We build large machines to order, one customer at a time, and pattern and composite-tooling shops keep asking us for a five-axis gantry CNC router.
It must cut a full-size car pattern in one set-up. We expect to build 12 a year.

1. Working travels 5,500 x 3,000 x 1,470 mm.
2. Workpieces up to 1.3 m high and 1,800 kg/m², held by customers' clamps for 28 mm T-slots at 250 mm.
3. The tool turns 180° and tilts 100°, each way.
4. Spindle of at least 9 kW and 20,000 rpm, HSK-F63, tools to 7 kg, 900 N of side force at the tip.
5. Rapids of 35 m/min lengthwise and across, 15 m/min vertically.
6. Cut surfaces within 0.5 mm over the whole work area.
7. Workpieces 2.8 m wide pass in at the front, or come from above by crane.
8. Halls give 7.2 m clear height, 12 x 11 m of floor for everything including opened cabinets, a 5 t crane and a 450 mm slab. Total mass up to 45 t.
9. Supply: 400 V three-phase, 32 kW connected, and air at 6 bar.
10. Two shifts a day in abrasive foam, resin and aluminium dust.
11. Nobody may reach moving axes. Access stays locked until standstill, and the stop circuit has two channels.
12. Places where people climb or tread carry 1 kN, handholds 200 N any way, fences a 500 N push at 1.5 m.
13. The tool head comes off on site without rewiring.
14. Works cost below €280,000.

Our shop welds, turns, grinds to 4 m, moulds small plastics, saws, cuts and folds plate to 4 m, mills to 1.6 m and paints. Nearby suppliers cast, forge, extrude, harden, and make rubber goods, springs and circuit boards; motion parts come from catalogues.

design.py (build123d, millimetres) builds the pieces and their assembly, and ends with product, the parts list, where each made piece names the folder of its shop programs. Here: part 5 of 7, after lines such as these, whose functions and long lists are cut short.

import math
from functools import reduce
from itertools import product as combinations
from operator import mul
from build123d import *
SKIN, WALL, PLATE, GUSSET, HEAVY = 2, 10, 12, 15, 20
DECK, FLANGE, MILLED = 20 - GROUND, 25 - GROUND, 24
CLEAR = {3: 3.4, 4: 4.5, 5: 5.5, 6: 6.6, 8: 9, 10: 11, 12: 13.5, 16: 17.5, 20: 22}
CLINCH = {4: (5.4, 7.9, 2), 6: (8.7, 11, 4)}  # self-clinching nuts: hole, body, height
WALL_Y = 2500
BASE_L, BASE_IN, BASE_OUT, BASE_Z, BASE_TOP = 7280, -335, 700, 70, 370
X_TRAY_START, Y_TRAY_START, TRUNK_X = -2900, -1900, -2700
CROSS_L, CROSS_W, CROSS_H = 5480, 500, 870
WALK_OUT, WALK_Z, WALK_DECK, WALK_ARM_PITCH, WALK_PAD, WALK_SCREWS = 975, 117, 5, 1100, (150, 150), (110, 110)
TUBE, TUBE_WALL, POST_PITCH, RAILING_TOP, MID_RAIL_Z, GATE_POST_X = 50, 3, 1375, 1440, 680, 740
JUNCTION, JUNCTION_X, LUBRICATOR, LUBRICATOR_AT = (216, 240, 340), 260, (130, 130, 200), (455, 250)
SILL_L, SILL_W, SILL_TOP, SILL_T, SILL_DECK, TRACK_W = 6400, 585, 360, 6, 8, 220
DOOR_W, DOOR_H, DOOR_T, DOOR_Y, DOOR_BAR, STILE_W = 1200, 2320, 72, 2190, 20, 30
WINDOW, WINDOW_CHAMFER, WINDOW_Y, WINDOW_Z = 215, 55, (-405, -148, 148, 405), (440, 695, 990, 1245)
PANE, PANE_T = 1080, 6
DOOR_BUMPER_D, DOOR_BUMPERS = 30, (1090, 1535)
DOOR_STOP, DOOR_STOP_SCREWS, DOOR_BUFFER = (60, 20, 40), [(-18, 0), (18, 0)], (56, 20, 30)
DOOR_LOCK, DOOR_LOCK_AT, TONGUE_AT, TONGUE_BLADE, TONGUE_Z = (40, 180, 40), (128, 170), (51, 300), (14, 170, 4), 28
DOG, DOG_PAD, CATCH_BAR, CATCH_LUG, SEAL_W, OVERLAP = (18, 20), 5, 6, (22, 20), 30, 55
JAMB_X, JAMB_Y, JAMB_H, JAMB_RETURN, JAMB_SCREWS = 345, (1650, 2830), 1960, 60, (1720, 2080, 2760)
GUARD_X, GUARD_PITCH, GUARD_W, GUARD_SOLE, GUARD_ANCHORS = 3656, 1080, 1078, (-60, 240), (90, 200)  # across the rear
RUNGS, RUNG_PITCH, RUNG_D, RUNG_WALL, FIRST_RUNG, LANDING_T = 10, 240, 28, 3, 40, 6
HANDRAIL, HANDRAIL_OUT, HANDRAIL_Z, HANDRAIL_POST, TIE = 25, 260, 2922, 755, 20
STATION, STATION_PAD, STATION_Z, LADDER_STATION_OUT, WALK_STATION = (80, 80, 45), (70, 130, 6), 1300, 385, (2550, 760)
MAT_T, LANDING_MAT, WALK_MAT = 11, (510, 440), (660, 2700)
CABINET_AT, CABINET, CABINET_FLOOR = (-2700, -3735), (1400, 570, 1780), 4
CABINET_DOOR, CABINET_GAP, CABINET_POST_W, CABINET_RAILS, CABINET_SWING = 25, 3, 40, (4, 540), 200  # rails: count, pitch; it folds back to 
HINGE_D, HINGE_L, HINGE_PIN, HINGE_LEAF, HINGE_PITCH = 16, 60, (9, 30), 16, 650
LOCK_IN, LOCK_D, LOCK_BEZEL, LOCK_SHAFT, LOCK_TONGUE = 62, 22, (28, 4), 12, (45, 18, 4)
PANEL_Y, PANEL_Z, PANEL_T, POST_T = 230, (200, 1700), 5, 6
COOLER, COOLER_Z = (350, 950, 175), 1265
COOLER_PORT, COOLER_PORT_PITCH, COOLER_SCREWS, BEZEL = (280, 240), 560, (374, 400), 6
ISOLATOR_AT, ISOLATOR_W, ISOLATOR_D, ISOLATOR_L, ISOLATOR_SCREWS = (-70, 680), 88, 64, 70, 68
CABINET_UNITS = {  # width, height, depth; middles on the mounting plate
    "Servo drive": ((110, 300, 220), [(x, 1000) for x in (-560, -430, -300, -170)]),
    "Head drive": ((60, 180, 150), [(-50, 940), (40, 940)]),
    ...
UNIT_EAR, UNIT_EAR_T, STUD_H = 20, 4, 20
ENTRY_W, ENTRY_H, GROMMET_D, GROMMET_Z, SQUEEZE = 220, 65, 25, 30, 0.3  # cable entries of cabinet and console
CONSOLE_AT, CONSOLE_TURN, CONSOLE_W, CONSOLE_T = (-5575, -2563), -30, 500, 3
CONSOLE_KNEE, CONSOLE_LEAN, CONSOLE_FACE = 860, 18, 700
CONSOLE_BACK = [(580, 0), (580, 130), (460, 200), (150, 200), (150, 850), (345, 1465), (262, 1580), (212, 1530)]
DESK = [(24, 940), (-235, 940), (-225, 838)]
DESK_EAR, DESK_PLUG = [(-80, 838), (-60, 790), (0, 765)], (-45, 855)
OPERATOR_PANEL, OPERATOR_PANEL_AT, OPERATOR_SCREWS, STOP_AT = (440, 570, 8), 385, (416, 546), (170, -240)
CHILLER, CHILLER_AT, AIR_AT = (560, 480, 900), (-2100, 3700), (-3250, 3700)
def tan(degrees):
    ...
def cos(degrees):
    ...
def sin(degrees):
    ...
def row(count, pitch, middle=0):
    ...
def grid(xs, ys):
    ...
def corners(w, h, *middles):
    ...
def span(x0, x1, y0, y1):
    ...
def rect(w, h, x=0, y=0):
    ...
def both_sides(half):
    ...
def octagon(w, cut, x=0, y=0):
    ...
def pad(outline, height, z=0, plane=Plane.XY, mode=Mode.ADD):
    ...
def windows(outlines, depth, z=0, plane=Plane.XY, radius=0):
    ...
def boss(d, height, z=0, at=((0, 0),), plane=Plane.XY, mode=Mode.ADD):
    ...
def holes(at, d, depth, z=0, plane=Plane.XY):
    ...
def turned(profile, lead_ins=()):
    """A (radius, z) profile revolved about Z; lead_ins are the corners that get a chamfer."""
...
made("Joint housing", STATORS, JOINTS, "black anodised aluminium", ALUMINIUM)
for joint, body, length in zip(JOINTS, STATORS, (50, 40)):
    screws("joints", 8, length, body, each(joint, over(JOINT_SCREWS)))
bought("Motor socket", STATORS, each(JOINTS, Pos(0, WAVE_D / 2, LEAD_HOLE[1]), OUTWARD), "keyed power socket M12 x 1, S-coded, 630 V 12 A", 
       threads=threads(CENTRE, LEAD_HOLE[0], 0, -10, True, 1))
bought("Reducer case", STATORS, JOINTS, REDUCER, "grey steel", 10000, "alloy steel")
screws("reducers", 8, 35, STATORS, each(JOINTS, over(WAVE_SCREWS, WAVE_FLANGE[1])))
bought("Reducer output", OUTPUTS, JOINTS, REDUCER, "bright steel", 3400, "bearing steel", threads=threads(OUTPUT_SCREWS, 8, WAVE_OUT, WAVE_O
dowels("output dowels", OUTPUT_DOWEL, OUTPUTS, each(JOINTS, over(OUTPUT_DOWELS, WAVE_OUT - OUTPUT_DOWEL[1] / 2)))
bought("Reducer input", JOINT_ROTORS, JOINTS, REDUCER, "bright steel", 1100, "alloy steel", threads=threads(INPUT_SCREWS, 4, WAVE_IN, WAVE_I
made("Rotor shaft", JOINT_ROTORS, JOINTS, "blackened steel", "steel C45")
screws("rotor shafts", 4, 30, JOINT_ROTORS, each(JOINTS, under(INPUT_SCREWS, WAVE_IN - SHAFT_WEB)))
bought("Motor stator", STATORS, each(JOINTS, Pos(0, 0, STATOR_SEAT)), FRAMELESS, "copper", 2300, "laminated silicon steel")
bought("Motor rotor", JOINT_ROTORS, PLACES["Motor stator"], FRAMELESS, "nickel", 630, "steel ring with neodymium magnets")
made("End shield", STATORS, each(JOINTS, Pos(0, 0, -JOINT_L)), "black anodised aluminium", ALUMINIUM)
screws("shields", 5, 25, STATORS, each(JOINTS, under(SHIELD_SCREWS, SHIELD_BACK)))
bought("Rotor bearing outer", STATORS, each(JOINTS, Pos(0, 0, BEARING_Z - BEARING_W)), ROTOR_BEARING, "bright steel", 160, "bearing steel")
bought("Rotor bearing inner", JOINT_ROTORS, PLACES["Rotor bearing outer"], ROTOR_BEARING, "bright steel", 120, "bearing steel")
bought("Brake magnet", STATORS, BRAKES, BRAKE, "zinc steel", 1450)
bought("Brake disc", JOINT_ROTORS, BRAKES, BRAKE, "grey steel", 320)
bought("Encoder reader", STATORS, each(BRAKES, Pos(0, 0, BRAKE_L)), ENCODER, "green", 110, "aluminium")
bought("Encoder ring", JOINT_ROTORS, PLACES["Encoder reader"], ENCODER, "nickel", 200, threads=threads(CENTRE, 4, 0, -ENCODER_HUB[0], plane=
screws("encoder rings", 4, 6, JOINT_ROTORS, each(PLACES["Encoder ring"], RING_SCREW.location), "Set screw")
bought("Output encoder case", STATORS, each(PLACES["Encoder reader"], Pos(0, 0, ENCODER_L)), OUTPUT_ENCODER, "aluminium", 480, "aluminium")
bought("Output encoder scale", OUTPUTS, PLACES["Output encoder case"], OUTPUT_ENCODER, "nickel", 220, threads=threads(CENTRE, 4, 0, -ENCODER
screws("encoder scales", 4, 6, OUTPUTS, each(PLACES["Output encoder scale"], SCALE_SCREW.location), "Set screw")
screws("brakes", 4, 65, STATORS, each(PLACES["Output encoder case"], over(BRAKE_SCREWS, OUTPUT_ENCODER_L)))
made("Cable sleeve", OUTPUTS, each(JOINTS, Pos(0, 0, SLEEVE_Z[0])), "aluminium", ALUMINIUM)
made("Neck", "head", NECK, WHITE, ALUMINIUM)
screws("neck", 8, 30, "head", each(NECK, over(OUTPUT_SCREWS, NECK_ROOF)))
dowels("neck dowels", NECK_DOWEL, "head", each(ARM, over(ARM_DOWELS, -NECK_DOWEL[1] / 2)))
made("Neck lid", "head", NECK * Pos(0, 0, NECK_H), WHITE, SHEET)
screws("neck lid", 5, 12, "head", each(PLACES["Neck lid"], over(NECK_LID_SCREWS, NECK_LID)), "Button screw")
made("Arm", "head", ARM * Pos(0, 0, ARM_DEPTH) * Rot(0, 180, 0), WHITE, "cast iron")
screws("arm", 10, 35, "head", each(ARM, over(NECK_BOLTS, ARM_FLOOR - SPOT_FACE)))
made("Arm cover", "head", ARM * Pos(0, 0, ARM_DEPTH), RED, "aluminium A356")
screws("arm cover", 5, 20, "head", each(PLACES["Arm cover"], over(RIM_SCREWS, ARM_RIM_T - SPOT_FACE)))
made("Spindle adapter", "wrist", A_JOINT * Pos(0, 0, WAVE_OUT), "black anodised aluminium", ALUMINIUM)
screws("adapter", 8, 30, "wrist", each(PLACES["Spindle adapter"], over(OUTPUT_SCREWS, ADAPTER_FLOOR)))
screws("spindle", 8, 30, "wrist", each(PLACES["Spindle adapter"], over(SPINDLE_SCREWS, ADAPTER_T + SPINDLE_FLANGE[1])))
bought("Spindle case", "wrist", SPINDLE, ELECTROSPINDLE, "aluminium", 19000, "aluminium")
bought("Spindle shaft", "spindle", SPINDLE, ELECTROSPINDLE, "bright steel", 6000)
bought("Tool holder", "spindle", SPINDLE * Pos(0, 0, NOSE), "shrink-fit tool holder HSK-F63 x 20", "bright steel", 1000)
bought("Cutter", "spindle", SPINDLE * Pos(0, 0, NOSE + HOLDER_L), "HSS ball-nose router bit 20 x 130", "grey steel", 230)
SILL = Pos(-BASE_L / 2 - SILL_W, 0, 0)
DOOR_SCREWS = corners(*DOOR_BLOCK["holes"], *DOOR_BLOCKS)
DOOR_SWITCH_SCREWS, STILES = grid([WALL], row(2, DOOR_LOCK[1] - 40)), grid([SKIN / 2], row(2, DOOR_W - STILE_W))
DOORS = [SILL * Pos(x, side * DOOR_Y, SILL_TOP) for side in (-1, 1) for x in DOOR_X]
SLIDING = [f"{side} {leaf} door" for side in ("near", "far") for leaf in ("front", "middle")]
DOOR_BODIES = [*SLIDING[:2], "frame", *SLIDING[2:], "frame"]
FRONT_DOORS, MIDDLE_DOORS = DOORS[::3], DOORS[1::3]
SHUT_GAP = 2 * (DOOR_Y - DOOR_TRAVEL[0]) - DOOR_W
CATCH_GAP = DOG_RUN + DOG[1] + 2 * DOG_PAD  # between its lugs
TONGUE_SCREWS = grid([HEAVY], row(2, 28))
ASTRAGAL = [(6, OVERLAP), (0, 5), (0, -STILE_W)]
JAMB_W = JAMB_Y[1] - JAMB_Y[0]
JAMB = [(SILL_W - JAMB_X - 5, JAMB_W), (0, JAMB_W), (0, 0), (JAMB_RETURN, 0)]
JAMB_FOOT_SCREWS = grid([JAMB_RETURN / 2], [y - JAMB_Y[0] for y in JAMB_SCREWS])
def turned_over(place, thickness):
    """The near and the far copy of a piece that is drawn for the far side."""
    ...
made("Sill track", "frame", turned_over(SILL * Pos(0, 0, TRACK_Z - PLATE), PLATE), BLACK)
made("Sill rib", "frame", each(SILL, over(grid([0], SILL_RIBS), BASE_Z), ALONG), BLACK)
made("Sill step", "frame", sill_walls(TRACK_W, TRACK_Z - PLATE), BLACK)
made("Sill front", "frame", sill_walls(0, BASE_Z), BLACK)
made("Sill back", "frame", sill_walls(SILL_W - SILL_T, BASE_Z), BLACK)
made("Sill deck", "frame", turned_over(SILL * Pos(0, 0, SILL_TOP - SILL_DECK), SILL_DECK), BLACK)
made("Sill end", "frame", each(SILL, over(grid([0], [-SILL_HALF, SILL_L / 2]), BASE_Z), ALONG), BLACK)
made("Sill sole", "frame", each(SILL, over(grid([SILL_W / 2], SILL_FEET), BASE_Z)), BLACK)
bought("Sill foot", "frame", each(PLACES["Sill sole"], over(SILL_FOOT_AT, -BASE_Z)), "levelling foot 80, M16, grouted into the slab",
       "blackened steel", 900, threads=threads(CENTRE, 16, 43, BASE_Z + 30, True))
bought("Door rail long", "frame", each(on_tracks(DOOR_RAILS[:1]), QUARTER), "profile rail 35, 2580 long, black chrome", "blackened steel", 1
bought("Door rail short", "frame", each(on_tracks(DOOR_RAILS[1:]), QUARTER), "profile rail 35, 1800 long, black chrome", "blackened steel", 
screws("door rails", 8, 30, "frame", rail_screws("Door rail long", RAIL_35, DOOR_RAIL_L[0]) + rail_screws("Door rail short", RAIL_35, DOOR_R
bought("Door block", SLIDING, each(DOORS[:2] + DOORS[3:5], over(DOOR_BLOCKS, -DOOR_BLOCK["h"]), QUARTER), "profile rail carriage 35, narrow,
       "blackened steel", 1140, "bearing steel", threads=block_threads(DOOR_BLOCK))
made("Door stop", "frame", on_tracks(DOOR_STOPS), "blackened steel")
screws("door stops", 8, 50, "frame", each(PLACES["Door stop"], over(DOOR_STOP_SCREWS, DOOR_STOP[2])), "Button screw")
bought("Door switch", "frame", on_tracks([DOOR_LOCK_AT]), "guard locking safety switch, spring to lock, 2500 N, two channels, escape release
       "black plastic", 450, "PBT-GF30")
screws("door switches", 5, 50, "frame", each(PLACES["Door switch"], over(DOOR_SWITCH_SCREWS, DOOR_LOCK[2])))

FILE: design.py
bought("Door tongue", SLIDING[::2], [door * Pos(0, -side * TONGUE_AT[1]) for door, side in zip(FRONT_DOORS, (-1, 1))],
       "coded tongue for a guard lock, two-way", "stainless steel", 170)
screws("tongues", 5, 12, SLIDING[::2], each(PLACES["Door tongue"], under(TONGUE_SCREWS, -UNIT_EAR_T)))


def make_door_dog():  # on a front leaf; it takes the middle leaf along, both ways, and holds it shut
    with BuildPart() as dog:
        pad(span(0, DOG[0], -DOG[1] / 2, DOG[1] / 2), WALL)
    return dog.part


made("Door dog", SLIDING[::2], [door * Pos(DOOR_T / 2, side * (DOOR_W / 2 - CATCH_LUG[1] - DOG_PAD - DOG[1] / 2), DOG_PAD)
                                for door, side in zip(FRONT_DOORS, (-1, 1))], RED)


def make_dog_pad():
    with BuildPart() as sleeve:
        pad(span(DOG_PAD, DOG[0], -DOG[1] / 2 - DOG_PAD, DOG[1] / 2 + DOG_PAD), WALL + 2 * SKIN, -SKIN)
        windows([rect(4 * DOG[0], DOG[1])], WALL)
    return sleeve.part


bought("Dog pad", SLIDING[::2], PLACES["Door dog"], "rubber sleeve for flat bar 20 x 10", "black rubber", 4, "rubber")


def make_door_catch():  # on a middle leaf; the dog runs between its lugs
    with BuildPart() as catch:
        half = CATCH_GAP / 2 + CATCH_LUG[1]
        pad(span(-CATCH_LUG[0], 0, -half, half), WALL)
        windows([span(-CATCH_LUG[0], -CATCH_BAR, -CATCH_GAP / 2, CATCH_GAP / 2)], WALL)
    return catch.part


made("Door catch", SLIDING[1::2], [door * Pos(-DOOR_T / 2, side * (DOOR_W / 2 - CATCH_LUG[1] - CATCH_GAP / 2), DOG_PAD)
                                   for door, side in zip(MIDDLE_DOORS, (-1, 1))], RED)


def make_door_leaf():
    with BuildPart() as leaf:
        pad(span(-DOOR_W / 2, DOOR_W / 2, DOOR_BAR, DOOR_H - SKIN), SKIN)
        windows([octagon(WINDOW, WINDOW_CHAMFER, y, z) for y, z in grid(WINDOW_Y, WINDOW_Z)], SKIN)
    return leaf.part


made("Door leaf", DOOR_BODIES, each(DOORS, Pos(-DOOR_T / 2, 0), ACROSS), RED, SHEET)


def make_door_stile():
    with BuildPart() as stile:
        box_tube(DOOR_T - SKIN, STILE_W, SKIN, DOOR_H - DOOR_BAR - SKIN)
    return stile.part


made("Door stile", DOOR_BODIES, each(DOORS, over(STILES, DOOR_BAR)), RED)


def make_door_sole():
    with BuildPart() as sole:
        pad(rect(DOOR_T, DOOR_W), DOOR_BAR)
        holes(DOOR_SCREWS + STILES, CLEAR[8], DOOR_BAR)
        holes([(x, middle + y) for middle in row(2, 2 * TONGUE_AT[1]) for x, y in TONGUE_SCREWS], 5, DOOR_BAR)
    return sole.part


made("Door sole", DOOR_BODIES, DOORS, RED)
screws("doors", 8, 30, DOOR_BODIES, each(DOORS, over(DOOR_SCREWS, DOOR_BAR)))


def make_door_top():
    with BuildPart() as top:
        pad(rect(DOOR_T, DOOR_W), SKIN)
    return top.part


made("Door top", DOOR_BODIES, each(DOORS, Pos(0, 0, DOOR_H - SKIN)), RED, SHEET)


def make_door_pane():  # bonded behind the windows, so that a blow from inside presses it on the leaf
    with BuildPart() as pane:
        with BuildSketch():
            RectangleRounded(PANE, PANE, HEAVY)
        extrude(amount=PANE_T)
    return pane.part


bought("Door pane", DOOR_BODIES, each(DOORS, Pos(SKIN - DOOR_T / 2, 0, (WINDOW_Z[0] + WINDOW_Z[-1]) / 2), ACROSS),
       "machine safety pane, tinted polycarbonate 1080 x 1080 x 6", "#3b2a22 plastic", 8400, "PC")


def make_door_buffer():
    with BuildPart() as buffer:
        pad(rect(*DOOR_BUFFER[:2]), -DOOR_BUFFER[2])
        chamfer(buffer.faces().sort_by(Axis.Y)[0].edges(), SKIN)
    return buffer.part


bought("Door buffer", "frame", [stop * way * Pos(0, -(DOOR_STOP[1] + DOOR_BUFFER[1]) / 2, DOOR_STOP[2])
                                for stop, way in zip(PLACES["Door stop"], 2 * BOTH_WAYS + 2 * BOTH_WAYS[::-1])],
       "self-adhesive rubber buffer 56 x 30 x 20", "black rubber", 38, "rubber")
MEETING_EDGE, MEETING_H = DOORS[0] * Pos(0, DOOR_W / 2, DOOR_BAR), DOOR_H - DOOR_BAR - SKIN


def make_door_bumper():
    with BuildPart() as bumper:
        r = DOOR_BUMPER_D / 2
        turned([(0, 0), (r, 0), (r, SHUT_GAP - 5), (r - 5, SHUT_GAP), (0, SHUT_GAP)])
    return bumper.part


bought("Door bumper", SLIDING[0], each(DOORS[0] * TURN, [Pos(DOOR_BUMPER_D / 2, -DOOR_W / 2, z) for z in DOOR_BUMPERS], ALONG),
       "self-adhesive rubber bumper 30 x 20", "black rubber", 16, "rubber")


def make_door_seal():  # fills the gap between the shut leaves, and yields to a hand
    with BuildPart() as seal:
        with BuildSketch():
            with Locations((0, SHUT_GAP / 2)):
                RectangleRounded(SEAL_W, SHUT_GAP, 6)
                RectangleRounded(SEAL_W - 2 * SKIN, SHUT_GAP - 2 * SKIN, 4, mode=Mode.SUBTRACT)
        extrude(amount=MEETING_H)
    return seal.part


bought("Door seal", SLIDING[0], MEETING_EDGE * Pos(SEAL_W / 2 + SKIN, 0), "self-adhesive hollow rubber profile 30 x 20", "black rubber", 480, "rubber EPDM")


def make_door_astragal():  # laps behind the other leaf, so that no splinter passes between them
    with BuildPart() as strip:
        fold(ASTRAGAL, SKIN, MEETING_H)
    return strip.part


made("Door astragal", SLIDING[0], MEETING_EDGE * Pos(DOOR_T / 2, 0), RED, SHEET)


def make_door_jamb():
    with BuildPart() as jamb:
        fold(JAMB, SKIN, JAMB_H - DOOR_BAR)
    return jamb.part


made("Door jamb", "frame", turned_over(SILL * Pos(JAMB_X, JAMB_Y[0], SILL_TOP + DOOR_BAR), JAMB_H - DOOR_BAR), WHITE, SHEET)


def make_jamb_sole():
    with BuildPart() as sole:
        pad(span(0, JAMB_RETURN, 0, JAMB_W), DOOR_BAR)
        holes(JAMB_FOOT_SCREWS, CLEAR[8], DOOR_BAR)
    return sole.part


made("Jamb sole", "frame", turned_over(SILL * Pos(JAMB_X, JAMB_Y[0], SILL_TOP), DOOR_BAR))
screws("jambs", 8, 30, "frame", [SILL * Pos(JAMB_X + JAMB_RETURN / 2, side * y, SILL_TOP + DOOR_BAR) for side in (-1, 1) for y in JAMB_SCREWS])

# ================================================================ Rear guard
GUARDS = over(grid([GUARD_X], row(4, GUARD_PITCH)))
GUARD_POSTS = grid([SKIN / 2], row(2, GUARD_W - 2 * STILE_W))


def make_rear_guard_sole():
    with BuildPart() as sole:
        pad(span(*GUARD_SOLE, -GUARD_W / 2, GUARD_W / 2), DOOR_BAR)
        holes(grid(GUARD_ANCHORS, row(2, GUARD_W - 100)) + GUARD_POSTS, CLEAR[12], DOOR_BAR)  # floor anchors, and a vent for each post
    return sole.part


made("Rear guard sole", "frame", GUARDS)


def make_rear_guard_post():
    with BuildPart() as post:
        box_tube(DOOR_T - SKIN, STILE_W, SKIN, DOOR_H - DOOR_BAR - SKIN)
    return post.part


made("Rear guard post", "frame", each(GUARDS, over(GUARD_POSTS, DOOR_BAR)))


def make_rear_guard_sheet():
    with BuildPart() as sheet:
        pad(span(-GUARD_W / 2, GUARD_W / 2, DOOR_BAR, DOOR_H - SKIN), SKIN)
    return sheet.part


made("Rear guard sheet", "frame", each(GUARDS, Pos(-DOOR_T / 2, 0), ACROSS), WHITE, SHEET)


def make_rear_guard_top():
    with BuildPart() as top:
        pad(rect(DOOR_T, GUARD_W), SKIN)
    return top.part


made("Rear guard top", "frame", each(GUARDS, Pos(0, 0, DOOR_H - SKIN)), WHITE, SHEET)

# ================================================================ Stop stations and safety mats
CELL_PADS = [LININGS[k] * Pos(0, -SKIN, STATION_Z) * ALONG for k in (0, 2, 4, 5, 1)]
LADDER_PAD = Pos(BASE_L / 2, -WALL_Y - LADDER_STATION_OUT, STATION_Z) * ACROSS
BRIDGE_PADS = each(BRIDGE, over(grid([CROSS_W / 2], row(2, 2 * WALK_STATION[0])), WALK_STATION[1]), ACROSS)
STATION_BODIES, STATION_SCREWS = ["bridge"] * 2 + ["frame"] * 6, grid([0], row(2, STATION[1] + UNIT_EAR))


def make_station_pad():
    with BuildPart() as plate:
        pad(rect(*STATION_PAD[:2]), STATION_PAD[2])
        holes(STATION_SCREWS, 5, STATION_PAD[2])
        holes(CENTRE, CLEAR[8], STATION_PAD[2])
    return plate.part


made("Station pad", STATION_BODIES, [*BRIDGE_PADS, LADDER_PAD, *CELL_PADS])

STATIONS = each(PLACES["Station pad"], Pos(0, 0, STATION_PAD[2]))


def station_case():
    pad(octagon(STATION[0], 6), STATION[2])
    pad(rect(STATION[0] / 2, STATION[1] + 2 * UNIT_EAR), UNIT_EAR_T + 0.5)
    holes(STATION_SCREWS, CLEAR[5], STATION[2])


def make_stop_station():  # at both ends of the walkway, at the ladder's foot, and two on each wall inside
    with BuildPart() as station:
        station_case()
        holes(CENTRE, 22, WALL - STATION[2], STATION[2])
    return station.part


bought("Stop station", STATION_BODIES[:-1], STATIONS[:-1], "button box for one 22 mm button, with terminals", "#f2e02a plastic", 160, "PC",
       threads=threads(CENTRE, 22, STATION[2], STATION[2] - 22, pitch=1))


def make_presence_sensor():  # no start while somebody is in the cell
    with BuildPart() as sensor:
        station_case()
    return sensor.part


bought("Presence sensor", "frame", STATIONS[-1], "safety radar sensor, 9 m, two channels, 24 V", "black plastic", 350, "PC")
screws("stations", 5, 10, STATION_BODIES, each(STATIONS, over(STATION_SCREWS, UNIT_EAR_T + 0.5)))


def make_landing_mat():
    with BuildPart() as mat:
        pad(rect(*LANDING_MAT), MAT_T)
    return mat.part


bought("Landing mat", "frame", each(PLACES["Landing"], Pos(0, TUBE + LANDING_MAT[1] / 2, LANDING_T)), "pressure-sensitive safety mat 510 x 440, four wires",
       "#f2cf2a rubber", 2700, "rubber")


def make_walkway_mat():
    with BuildPart() as mat:
        pad(rect(*WALK_MAT), MAT_T)
    return mat.part


bought("Walkway mat", "bridge", each(PLACES["Walkway deck"], Pos(2 * WALL + WALK_MAT[0] / 2, WALL / 2 + WALK_MAT[1] / 2, WALK_DECK)),
       "pressure-sensitive safety mat 660 x 2700, four wires", "black rubber", 21000, "rubber")

# ================================================================ Cabinet
CABINET_BASE = Pos(*CABINET_AT, 0)
CABINET_X, CABINET_Y, CABINET_H = CABINET[0] / 2, CABINET[1] / 2, CABINET[2]
CABINET_SHELL = both_sides([(CABINET_X, CABINET_DOOR - CABINET_Y), (CABINET_X, CABINET_Y)])
CABINET_FRONT = [(x, y - CABINET_Y) for x, y in channel(CABINET[0], CABINET_DOOR - CABINET_GAP)]
CABINET_HINGES = each(CABINET_BASE, [Pos(CABINET_X + HINGE_D / 2 + 1, CABINET_DOOR - CABINET_GAP / 2 - CABINET_Y, z) for z in row(3, HINGE_PITCH, CABINET_H / 2)])
CABINET_LOCK = CABINET_BASE * Pos(LOCK_IN - CABINET_X, -CABINET_Y, CABINET_H / 2) * OUTWARD
PANEL = CABINET_BASE * Pos(0, PANEL_Y) * ALONG
ENTRY_SCREWS = grid(row(2, ENTRY_W + 22), [20, 55])
COOLER_BOLTS, COOLER_PORTS = grid(row(2, COOLER_SCREWS[0]), row(3, COOLER_SCREWS[1], COOLER_Z)), row(2, COOLER_PORT_PITCH, COOLER_Z)
UNIT_SCREWS = [(x, end) for size, middles in CABINET_UNITS.values() for x, z in middles for end in row(2, size[1] + UNIT_EAR, z)]


def make_cabinet_floor():
    with BuildPart() as floor:
        pad(rect(*CABINET[:2]), CABINET_FLOOR)
        holes(corners(CABINET[0] - 150, CABINET[1] - 170), CLEAR[12], CABINET_FLOOR)  # floor anchors
    return floor.part


made("Cabinet floor", "frame", CABINET_BASE)


def make_cabinet_shell():
    with BuildPart() as shell:
        fold(CABINET_SHELL, SKIN, CABINET_H - CABINET_FLOOR - SKIN, CABINET_FLOOR)
        windows([span(-ENTRY_W / 2, ENTRY_W / 2, 0, ENTRY_H)], SKIN, -CABINET_Y, Plane.XZ)  # cables
        windows([rect(*COOLER_PORT, 0, z) for z in COOLER_PORTS], -SKIN, CABINET_X, Plane.YZ, radius=WALL)
        holes(COOLER_BOLTS, CLINCH[6][0], -SKIN, CABINET_X, Plane.YZ)
        holes(corners(ISOLATOR_SCREWS, ISOLATOR_SCREWS, ISOLATOR_AT), CLINCH[4][0], -SKIN, CABINET_X, Plane.YZ)
        holes([ISOLATOR_AT], ISOLATOR_D + 1, -SKIN, CABINET_X, Plane.YZ)
        holes(ENTRY_SCREWS, CLINCH[4][0], SKIN, -CABINET_Y, Plane.XZ)
    return shell.part


made("Cabinet shell", "frame", CABINET_BASE, WHITE, SHEET)


def make_cable_entry_frame():  # split, with a rubber grommet that grips each cable; drawn as one piece
    with BuildPart() as frame:
        half = ENTRY_W / 2 + 20
        pad(span(-half, half, CABINET_FLOOR, ENTRY_H + 10), BEZEL)
        for d, x, z in cabinet_entries():
            holes([(-x, z)], d, BEZEL)
        holes(ENTRY_SCREWS, CLEAR[4], BEZEL)
    return frame.part


bought("Cable entry frame", "frame", CABINET_BASE * Pos(0, CABINET_Y) * TURN * ALONG, "cable entry frame 220 x 60 with strain-relief grommets", "black plastic", 110, "PA6")


def make_cabinet_roof():
    with BuildPart() as roof:
        with BuildSketch():
            RectangleRounded(*CABINET[:2], 2 * SKIN)
        extrude(amount=SKIN)
    return roof.part


made("Cabinet roof", "frame", CABINET_BASE * Pos(0, 0, CABINET_H - SKIN), WHITE, SHEET)


def make_cabinet_post():  # the door's frame
    with BuildPart() as post:
        pad(span(-CABINET_POST_W / 2, CABINET_POST_W / 2, 50, CABINET_H - 50), POST_T)
    return post.part


made("Cabinet post", "frame", each(CABINET_BASE, over(grid(row(2, CABINET[0] - 2 * SKIN - CABINET_POST_W), [CABINET_DOOR + POST_T - CABINET_Y])), ALONG))


def make_cabinet_front():  # the door
    with BuildPart() as plate:
        fold(CABINET_FRONT, SKIN, CABINET_H - CABINET_FLOOR - SKIN - 2 * CABINET_GAP, CABINET_FLOOR + CABINET_GAP)
        holes([(LOCK_IN - CABINET_X, CABINET_H / 2)], LOCK_D + 0.5, -SKIN, CABINET_Y, Plane.XZ)
    return plate.part


made("Cabinet front", "cabinet door", CABINET_BASE, WHITE, SHEET)


def make_cabinet_door_rail():
    with BuildPart() as rail:
        box_tube(TIE, TIE, SKIN, CABINET[0] - 2 * WALL)
    return rail.part


made("Cabinet door rail", "cabinet door", each(CABINET_BASE, [Pos(WALL - CABINET_X, SKIN + TIE / 2 - CABINET_Y, z) for z in row(*CABINET_RAILS, CABINET_H / 2)], ACROSS))
HINGE = "weld-on hinge 16 x 120"


def hinge_half(side):
    """Its barrel and the leaf that is welded on; the door's half is the upper one."""
    boss(HINGE_D, side * HINGE_L)
    pad(span(-HINGE_D / 2 - 1, 0, -side * CABINET_GAP / 2, -side * HINGE_LEAF), side * HINGE_L)


def make_cabinet_hinge_pin():
    with BuildPart() as half:
        hinge_half(-1)
        boss(HINGE_PIN[0] - 0.1, HINGE_PIN[1])
    return half.part


bought("Cabinet hinge pin", "frame", CABINET_HINGES, HINGE, WHITE, 145, STEEL)


def make_cabinet_hinge_socket():
    with BuildPart() as half:
        hinge_half(1)
        holes(CENTRE, HINGE_PIN[0], HINGE_PIN[1] + 2)
    return half.part


bought("Cabinet hinge socket", "cabinet door", CABINET_HINGES, HINGE, WHITE, 115, STEEL)
QUARTER_TURN = "quarter-turn cabinet lock M22, double-bit key"


def make_cabinet_lock():
    with BuildPart() as housing:
        boss(LOCK_D, CABINET_DOOR + POST_T + LOCK_BEZEL[1] - 0.1, -LOCK_BEZEL[1])
        pad(hexagon(LOCK_BEZEL[0]), LOCK_BEZEL[1], SKIN)
        holes(CENTRE, LOCK_SHAFT + 0.1, CABINET_DOOR + POST_T)
        holes(CENTRE, LOCK_SHAFT + 4.1, -LOCK_BEZEL[1])
    return housing.part


bought("Cabinet lock", "cabinet door", CABINET_LOCK, QUARTER_TURN, WHITE, 60, "zinc", threads=threads(CENTRE, LOCK_D, SKIN, -LOCK_BEZEL[1], True, 1))


def make_cabinet_lock_tongue():
    with BuildPart() as tongue:
        length, width, thickness = LOCK_TONGUE
        boss(LOCK_SHAFT + 4, -LOCK_BEZEL[1])
        boss(LOCK_SHAFT, CABINET_DOOR + POST_T)
        pad(span(-length, width / 2, -width / 2, width / 2), thickness, CABINET_DOOR + POST_T)
        windows([rect(3, LOCK_SHAFT)], 3, -LOCK_BEZEL[1])
    return tongue.part


bought("Cabinet lock tongue", "cabinet lock", CABINET_LOCK, QUARTER_TURN, WHITE, 60)


def make_cabinet_lock_bezel():
    with BuildPart() as bezel:
        turned(span(LOCK_D / 2, LOCK_BEZEL[0] / 2, -LOCK_BEZEL[1], 0), [1])
    return bezel.part


bought("Cabinet lock bezel", "cabinet door", CABINET_LOCK, "ring nut M22 x 1", WHITE, 7, "zinc", threads=threads(CENTRE, LOCK_D, 0, -LOCK_BEZEL[1], pitch=1))


def make_mounting_plate():
    with BuildPart() as plate:
        pad(span(SKIN - CABINET_X, CABINET_X - SKIN, *PANEL_Z), PANEL_T)
        holes(UNIT_SCREWS, 5, PANEL_T)
    return plate.part


made("Mounting plate", "frame", PANEL * Pos(0, 0, -PANEL_T))


def make_cabinet_unit(name):
    with BuildPart() as unit:
        eared_case(*CABINET_UNITS[name][0])
    return unit.part


for unit_name, sold_as, finish, grams in (
        ("Servo drive", "servo drive 400 V, 17 A, 45 A peak, with safe torque off and brake output", GREY, 5600),
        ("Head drive", "servo drive 400 V, 3.5 A, 10 A peak, with two encoder inputs, safe torque off and brake output", GREY, 1700),
        ("Spindle inverter", "spindle inverter 400 V 11 kW 800 Hz", BLACK, 8000),
        ("CNC control", "five-axis CNC control with I/O, 24 V 40 W", "aluminium", 2800),
        ("Control supply", "power supply 400 V to 24 V 20 A", "aluminium", 1200),
        ("Circuit protector", "electronic circuit protector 24 V, eight channels of 1 to 6 A", "#d8d8d8 plastic", 250),
        ("Safety relay", "modular two-channel safety relay 24 V with mat inputs, standstill and speed monitor and delayed contacts", YELLOW, 600),
        ("Drive breakers", "seven three-pole circuit breakers 400 V on a busbar: 4 x 20 A, 2 x 6 A, 32 A", "#d8d8d8 plastic", 2700),
        ("Service breakers", "two three-pole circuit breakers 400 V on a busbar: 6 A, 10 A", "#d8d8d8 plastic", 800),
        ("Braking resistor", "braking resistor 40 ohm 500 W, with thermal switch", "aluminium", 1900),
        ("Earth bar", "earth terminal bar, 8 x 16 mm2", "brass", 700),
        ("Contactor", "contactor 400 V 65 A, coil 24 V", GREY, 1100),
        ("Line filter", "line filter 400 V 65 A", "aluminium", 2600),
        ("Main breaker", "main breaker 400 V 63 A", BLACK, 1500)):
    bought(unit_name, "frame", each(PANEL, over(CABINET_UNITS[unit_name][1])), sold_as, finish, grams, "aluminium", "cabinet units")
screws("units", 5, 10, "frame", each(PANEL, over(UNIT_SCREWS, UNIT_EAR_T)))


def make_cabinet_cooler():
    with BuildPart() as cooler:
        w, h, depth = COOLER
        pad(rect(w, h, 0, COOLER_Z), depth)
        pad(rect(2 * COOLER_SCREWS[0] - w, h, 0, COOLER_Z), BEZEL)
        for z, deep in ((0, BEZEL), (depth, -BEZEL)):  # grilles for the cabinet's air and the room's
            windows([rect(COOLER_PORT[0] - 2 * WALL, 12, 0, y) for port in COOLER_PORTS for y in row(9, 24, port)], deep, z)
        holes(COOLER_BOLTS, CLEAR[6], BEZEL)
    return cooler.part


bought("Cabinet cooler", "frame", CABINET_BASE * Pos(CABINET_X, 0) * ACROSS, "wall-mounted cabinet cooling unit with two fans, 400 V 2 A, cools 1.5 kW", WHITE, 38000)
COOLER_SEATS = each(PLACES["Cabinet cooler"], over(COOLER_BOLTS, BEZEL))
screws("cooler", 6, 16, "frame", COOLER_SEATS)
clinch_nuts("cabinet nuts", 6, "frame", COOLER_SEATS, BEZEL + SKIN)


def make_main_switch():
    with BuildPart() as switch:
        pad(rect(ISOLATOR_W, ISOLATOR_W), BEZEL)
        boss(ISOLATOR_D, ISOLATOR_L + 16, -ISOLATOR_L)
        pad(rect(14, ISOLATOR_D - 4), 22, 16)
        holes(corners(ISOLATOR_SCREWS, ISOLATOR_SCREWS), CLEAR[4], BEZEL)
    return switch.part


bought("Main switch", "frame", CABINET_BASE * Pos(CABINET_X, *ISOLATOR_AT) * ACROSS, "lockable rotary main switch, three poles, 400 V 63 A", "#d81818 plastic", 420, "PA6 V0")
BEZEL_SEATS = each(PLACES["Cable entry frame"], over(ENTRY_SCREWS, BEZEL)) + each(PLACES["Main switch"], over(corners(ISOLATOR_SCREWS, ISOLATOR_SCREWS), BEZEL))
screws("bezels", 4, 10, "frame", BEZEL_SEATS)
clinch_nuts("cabinet nuts", 4, "frame", BEZEL_SEATS, BEZEL + SKIN)
EARTH_STUDS = [*(Pos(TRUNK_X - 130, 0, 200) * wall * Pos(0, BASE_IN) * ALONG for wall in WALLS), CABINET_BASE * Pos(560, SKIN - CABINET_Y, 800) * OUTWARD,
               on_cross_ends(110, 430)[1], BRIDGE * Pos(JUNCTION_X, -200, SHELF_Z + FLANGE), RAM * Pos(CHAIN_LEG_X, -200, RAM_TOP)]


def make_earth_stud():  # on both walls, the cabinet's door, the bridge, the saddle and the ram
    with BuildPart() as stud:
        boss(16, 4)
        pad(hexagon(13), 7, 4)
        boss(8, STUD_H)
    return stud.part


bought("Earth stud", ["frame", "frame", "cabinet door", "bridge", "saddle", "ram"], EARTH_STUDS, "earthing weld stud M8 with nut and ring lug", "zinc steel", 18)

# ================================================================ Console and services
CONSOLE = Pos(*CONSOLE_AT, SILL_DECK) * Rot(0, 0, CONSOLE_TURN)
CONSOLE_INSIDE = CONSOLE_W - 2 * CONSOLE_T
CONSOLE_FRONT = [(CONSOLE_FACE * sin(CONSOLE_LEAN), CONSOLE_KNEE + CONSOLE_FACE * cos(CONSOLE_LEAN)), (0, CONSOLE_KNEE), (0, 0)]
PANEL_CASE = rect(OPERATOR_SCREWS[0] - 30, OPERATOR_SCREWS[1] - 90, 0, 30)
CONSOLE_SHOE, CONSOLE_REAR = CONSOLE_BACK[:4], CONSOLE_BACK[3:]
FACE_PLANE = Pos(0, 0, CONSOLE_KNEE) * Rot(0, CONSOLE_LEAN, 0) * Pos(0, 0, OPERATOR_PANEL_AT) * TURN * ACROSS


def make_console_floor():
    with BuildPart() as floor:
        heel = CONSOLE_BACK[0][0]
        pad(span(0, heel + 50, -CONSOLE_W / 2, CONSOLE_W / 2), SILL_DECK)
        holes(grid([heel + 25], row(2, CONSOLE_W - 60)), CLEAR[12], SILL_DECK)  # floor anchors
    return floor.part


made("Console floor", "frame", CONSOLE * Pos(0, 0, -SILL_DECK))


def make_console_side():
    with BuildPart() as plate:
        desk_root = ((DESK[0][1] - CONSOLE_KNEE) * tan(CONSOLE_LEAN), DESK[0][1])
        pad([(0, 0), *CONSOLE_BACK, CONSOLE_FRONT[0], desk_root, *DESK[1:], *DESK_EAR], CONSOLE_T)
        holes([DESK_PLUG], GROMMET_D, CONSOLE_T)
    return plate.part


made("Console side", "frame", each(CONSOLE, over(grid([0], [-CONSOLE_INSIDE / 2, CONSOLE_W / 2])), ALONG), WHITE, SHEET)


def make_console_front():
    with BuildPart() as plate:
        fold(CONSOLE_FRONT, CONSOLE_T, CONSOLE_INSIDE, -CONSOLE_INSIDE / 2)
        face = Plane(ALONG.inverse() * FACE_PLANE)
        windows([rect(OPERATOR_SCREWS[0] - 20, OPERATOR_SCREWS[1] - 20)], -2 * CONSOLE_T, 1, face, radius=CONSOLE_T)
        holes(corners(*OPERATOR_SCREWS), CLINCH[4][0], -2 * CONSOLE_T, 1, face)
    return plate.part


made("Console front", "frame", CONSOLE * ALONG, WHITE, SHEET)


def make_console_rear():
    with BuildPart() as sheet:
        fold(CONSOLE_REAR, SKIN, CONSOLE_INSIDE, -CONSOLE_INSIDE / 2)
    return sheet.part


made("Console rear", "frame", CONSOLE * ALONG, WHITE, SHEET)


def make_console_shoe():
    with BuildPart() as shoe:
        fold(CONSOLE_SHOE, SKIN, CONSOLE_INSIDE, -CONSOLE_INSIDE / 2)
        holes([(GROMMET_Z, 0)], GROMMET_D, -SKIN, CONSOLE_SHOE[0][0], Plane.YZ)  # cable
    return shoe.part


made("Console shoe", "frame", CONSOLE * ALONG, WHITE, SHEET)


def make_cord_grommet():
    with BuildPart() as grommet:
        plug_r = GROMMET_D / 2 + SQUEEZE
        turned([(6, -6), (plug_r, -6), (plug_r, 0), (16, 0), (16, 3), (11, 3), (8, 20), (6, 20)])
    return grommet.part


bought("Cord grommet", "frame", CONSOLE * Pos(CONSOLE_SHOE[0][0], 0, GROMMET_Z) * ACROSS, "rubber strain-relief grommet, 25 mm hole, 12 mm cable", "black rubber", 9, "rubber")


def make_blind_grommet():  # shuts the desk's spare cable hole
    with BuildPart() as grommet:
        plug_r = GROMMET_D / 2 + SQUEEZE
        turned([(0, -6), (plug_r, -6), (plug_r, 0), (16, 0), (16, 2), (13, 4), (0, 4)])
    return grommet.part


bought("Blind grommet", "frame", [PLACES["Console side"][0] * Pos(*DESK_PLUG, CONSOLE_T), PLACES["Console side"][1] * Pos(*DESK_PLUG) * FLIP],
       "rubber blind grommet, 25 mm hole", "black rubber", 7, "rubber")


def make_console_desk():
    with BuildPart() as desk:
        fold(DESK, SKIN, CONSOLE_INSIDE, -CONSOLE_INSIDE / 2)
    return desk.part


made("Console desk", "frame", CONSOLE * ALONG, WHITE, SHEET)


def make_desk_bottom():
    with BuildPart() as bottom:
        pad(span(DESK[-1][0], DESK_EAR[0][0], -CONSOLE_W / 2, CONSOLE_W / 2), SKIN)
        pad(span(DESK[-1][0], -SKIN, -CONSOLE_INSIDE / 2, CONSOLE_INSIDE / 2), SKIN)
    return bottom.part


made("Desk bottom", "frame", CONSOLE * Pos(0, 0, DESK[-1][1] - SKIN), WHITE, SHEET)


def make_operator_panel():
    with BuildPart() as panel:
        w, h, t = OPERATOR_PANEL
        pad(rect(w, h), t)
        windows([rect(w - 60, 290, 0, h / 2 - 175)], -2, t)  # screen
        windows([rect(24, 24, x, y) for x, y in grid(row(10, 32, -35), row(6, 32, -160))], -1, t)  # keys
        holes(corners(*OPERATOR_SCREWS), CLEAR[4], t)
        holes([STOP_AT], 22, t)
        pad(PANEL_CASE, -45)
    return panel.part


bought("Operator panel", "frame", CONSOLE * FACE_PLANE, "CNC operator panel, 19 inch screen, keys, mode and reset key switches, 24 V 30 W", BLACK, 7000, "aluminium",
       threads=threads([STOP_AT], 22, OPERATOR_PANEL[2], 0, pitch=1))
OPERATOR_SEATS = each(PLACES["Operator panel"], over(corners(*OPERATOR_SCREWS), OPERATOR_PANEL[2]))
screws("operator panel", 4, 16, "frame", OPERATOR_SEATS)
clinch_nuts("console nuts", 4, "frame", OPERATOR_SEATS, OPERATOR_PANEL[2] + CONSOLE_T)


def make_emergency_stop():
    with BuildPart() as stop:
        turned([(0, -20), (11, -20), (11, 0), (15, 0), (15, 12), (11, 12), (11, 20), (20, 20), (20, 28), (14, 34), (0, 34)])
    return stop.part


bought("Emergency stop", ["frame", *STATION_BODIES[:-1]],
       each(PLACES["Operator panel"], Pos(*STOP_AT, OPERATOR_PANEL[2])) + each(PLACES["Stop station"], Pos(0, 0, STATION[2])),
       "emergency stop button 22 mm, 40 mm head, 2 NC, 24 V", "#d81818 plastic", 60, "PA6", threads=threads(CENTRE, 22, 0, -20, True, 1))


def make_handwheel_pendant():
    with BuildPart() as pendant:
        pad(octagon(76, 8), 55)
        boss(58, 18, 55)
        pad(rect(84, 30), 16, 20)  # enabling switch
    return pendant.part


bought("Handwheel pendant", "frame", CONSOLE * Pos(-150, -190, DESK[-1][1] - SKIN) * FLIP, "wireless safety handwheel pendant with a three-position enabling switch and a magnet back", "#f2e02a plastic", 350, "ABS")


def make_chiller():
    with BuildPart() as chiller:
        pad(rect(*CHILLER[:2]), CHILLER[2])
        windows([rect(CHILLER[0] - 120, 14, 0, z) for z in row(12, 32, 320)], 6, -CHILLER[1] / 2, Plane.XZ)
        holes(CENTRE, 340, -12, CHILLER[2])
    return chiller.part


bought("Chiller", "frame", Pos(*CHILLER_AT, 0), "spindle chiller 400 V 1.5 kW with 5 bar pump and flow switch", WHITE, 58000)


def make_air_receiver():
    with BuildPart() as receiver:
        turned([(0, 0), (170, 0), (170, 100), (200, 160), (200, 860), (160, 930), (60, 970), (25, 970), (25, 1080), (0, 1080)])
    return receiver.part


bought("Air receiver", "frame", Pos(*AIR_AT, 0), "air receiver 100 l with filter, regulator, check and safety valves and pressure switch, 6 bar", "#1f56b4 paint", 42000)


# ================================================================ Cables and hoses
UP, DOWN, FORE, AFT, NEAR, FAR = (0, 0, 1), (0, 0, -1), (-1, 0, 0), (1, 0, 0), (0, -1, 0), (0, 1, 0)
POWER, SIGNAL, WATER, AIR = "#e8751a rubber", "#2e8b3d rubber", "#2a6fd6 plastic", "#58b8e8 plastic"
EARTH, OIL, STOP = "#8fbf26 plastic", "#eeeae0 plastic", "#d8d8d8 plastic"
LINES = {  # diameter, finish, lane in the flat bundle up to the saddle, lane in the round bundles beyond it
    "near x": (18, POWER, (-17, 9), None), "far x": (18, POWER, (-36, 9), None), "y": (18, POWER, (2, 9), None),
    "z": (18, POWER, (21, 9), (-17, 0)), "spindle": (14, POWER, (38, 9), (0, 0)),
    "c": (10, POWER, (-41, -7), (14, 0)), "a": (10, POWER, (-30, -7), (0, 14)),
    "c encoder": (7, SIGNAL, (-20, -7), (0, 0)), "a encoder": (7, SIGNAL, (-11, -7), (-11, 9)),
    "saddle signals": (8, SIGNAL, (-1, -7), (11, 9)), "bridge signals": (8, SIGNAL, (9, -7), None),
    "water in": (8, WATER, (19, -7), (-13, -6)), "water out": (8, WATER, (29, -7), (13, -6)), "air": (8, AIR, (39, -7), (0, -14)),
    "balancer air": (18, AIR, (26, -20), None), "near balancer": (14, AIR, None, (0, -16)), "far balancer": (14, AIR, None, (0, 16)),
    "earth": (7, EARTH, (-10, -18), (13, 13)), "bridge earth": (7, EARTH, (0, -18), None), "bridge stop": (7, STOP, (-20, -18), None),
}
HOSES, OIL_LANE, FLOOR_Z = ("water in", "water out", "air", "balancer air"), (10, -18), 32
FLOOR_LINES = {  # beside the bundle, into the cabinet: diameter, lane, height
    "mains": (25, 88, 19), "chiller": (12, 60, 12), "console": (12, -98, 12), "pressure switch": (5, -53, 9), "flow switch": (5, 71, 9),
    **{f"wall {k}": (7, 54 + 10 * k, 26) for k in range(2)}, **{f"door {k}": (7, -63 - 9 * k, 10 + 8 * k) for k in range(2)},
    **{f"station {k}": (5, -56 - 7 * k, 26 + 5 * k) for k in range(6)},
}


def cabinet_entries():
    return [(d, -flat[0], FLOOR_Z + flat[1]) for name, (d, _, flat, _) in LINES.items() if flat and name not in HOSES] + list(FLOOR_LINES.values())


def point(place, *local):
    return (place * Pos(*local)).position


def route(body, place, bends, radius, across=(0, 0, 0)):
    """Stations along straights and bends: body, point, heading, and the way across the bundle."""
    points = [point(place, *bend) for bend in bends]
    heading, across = (points[1] - points[0]).normalized(), Vector(across)
    stations = [(body, points[0], heading, across)]
    for corner, following in zip(points[1:], points[2:]):
        onward = (following - corner).normalized()
        angle = heading.get_angle(onward)
        stations.append((body, corner - heading * radius * tan(angle / 2), heading, across))
        across, heading = across.rotate(Axis((0, 0, 0), heading.cross(onward)), angle), onward
        stations.append((body, corner + heading * radius * tan(angle / 2), heading, across))
    return stations + [(body, points[-1], heading, across)]


def half_turn(bodies, loop, radius, sense=1):
    """Stations round a chain's loop."""
    across = point(loop, 0, 0, 1) - loop.position
    return [(body, point(loop, radius * sin(a), -sense * radius * cos(a)), point(loop, cos(a), sense * sin(a)) - loop.position, across)
            for body, a in zip((bodies[0], bodies[0], bodies[1]), (0, 90, 180))]


def lane(stations, offset=(0, 0)):
    return [[body, list(at + across * offset[0] + heading.cross(across) * offset[1]), list(heading)] for body, at, heading, across in stations]


def lead(body, place, bends, radius=30):
    return lane(route(body, place, bends, radius))


def plug(body, place, at, heading):
    return [[body, list(point(place, *at)), list(point(place, *heading) - place.position)]]


def terminal(name, k=0, end=-1, x=0, leaving=True):
    """A cabinet unit's lower or upper terminals."""
    size, middles = CABINET_UNITS[name]
    return plug("frame", PANEL, (middles[k][0] + x, middles[k][1] + end * size[1] / 2, 0.6 * size[2]), (0, end if leaving else -end, 0))


def cable(d, finish, *parts):
    through = [station for part in parts for station in part]
    return {"d": d, "finish": finish, "through": [b for a, b in zip([None] + through, through) if not a or math.dist(a[1], b[1]) > 3]}


def earth_way(k, leaving=True):
    """A terminal of the earth bar."""
    size, [(x, z)] = CABINET_UNITS["Earth bar"]
    return plug("frame", PANEL, (x, row(8, 28, z)[k], size[2]), UP if leaving else DOWN)


def on_stud(k):
    return lead(BODY_OF[SETS["Earth stud"][k]], EARTH_STUDS[k], [(0, 0, STUD_H + 30), (0, 0, STUD_H)])
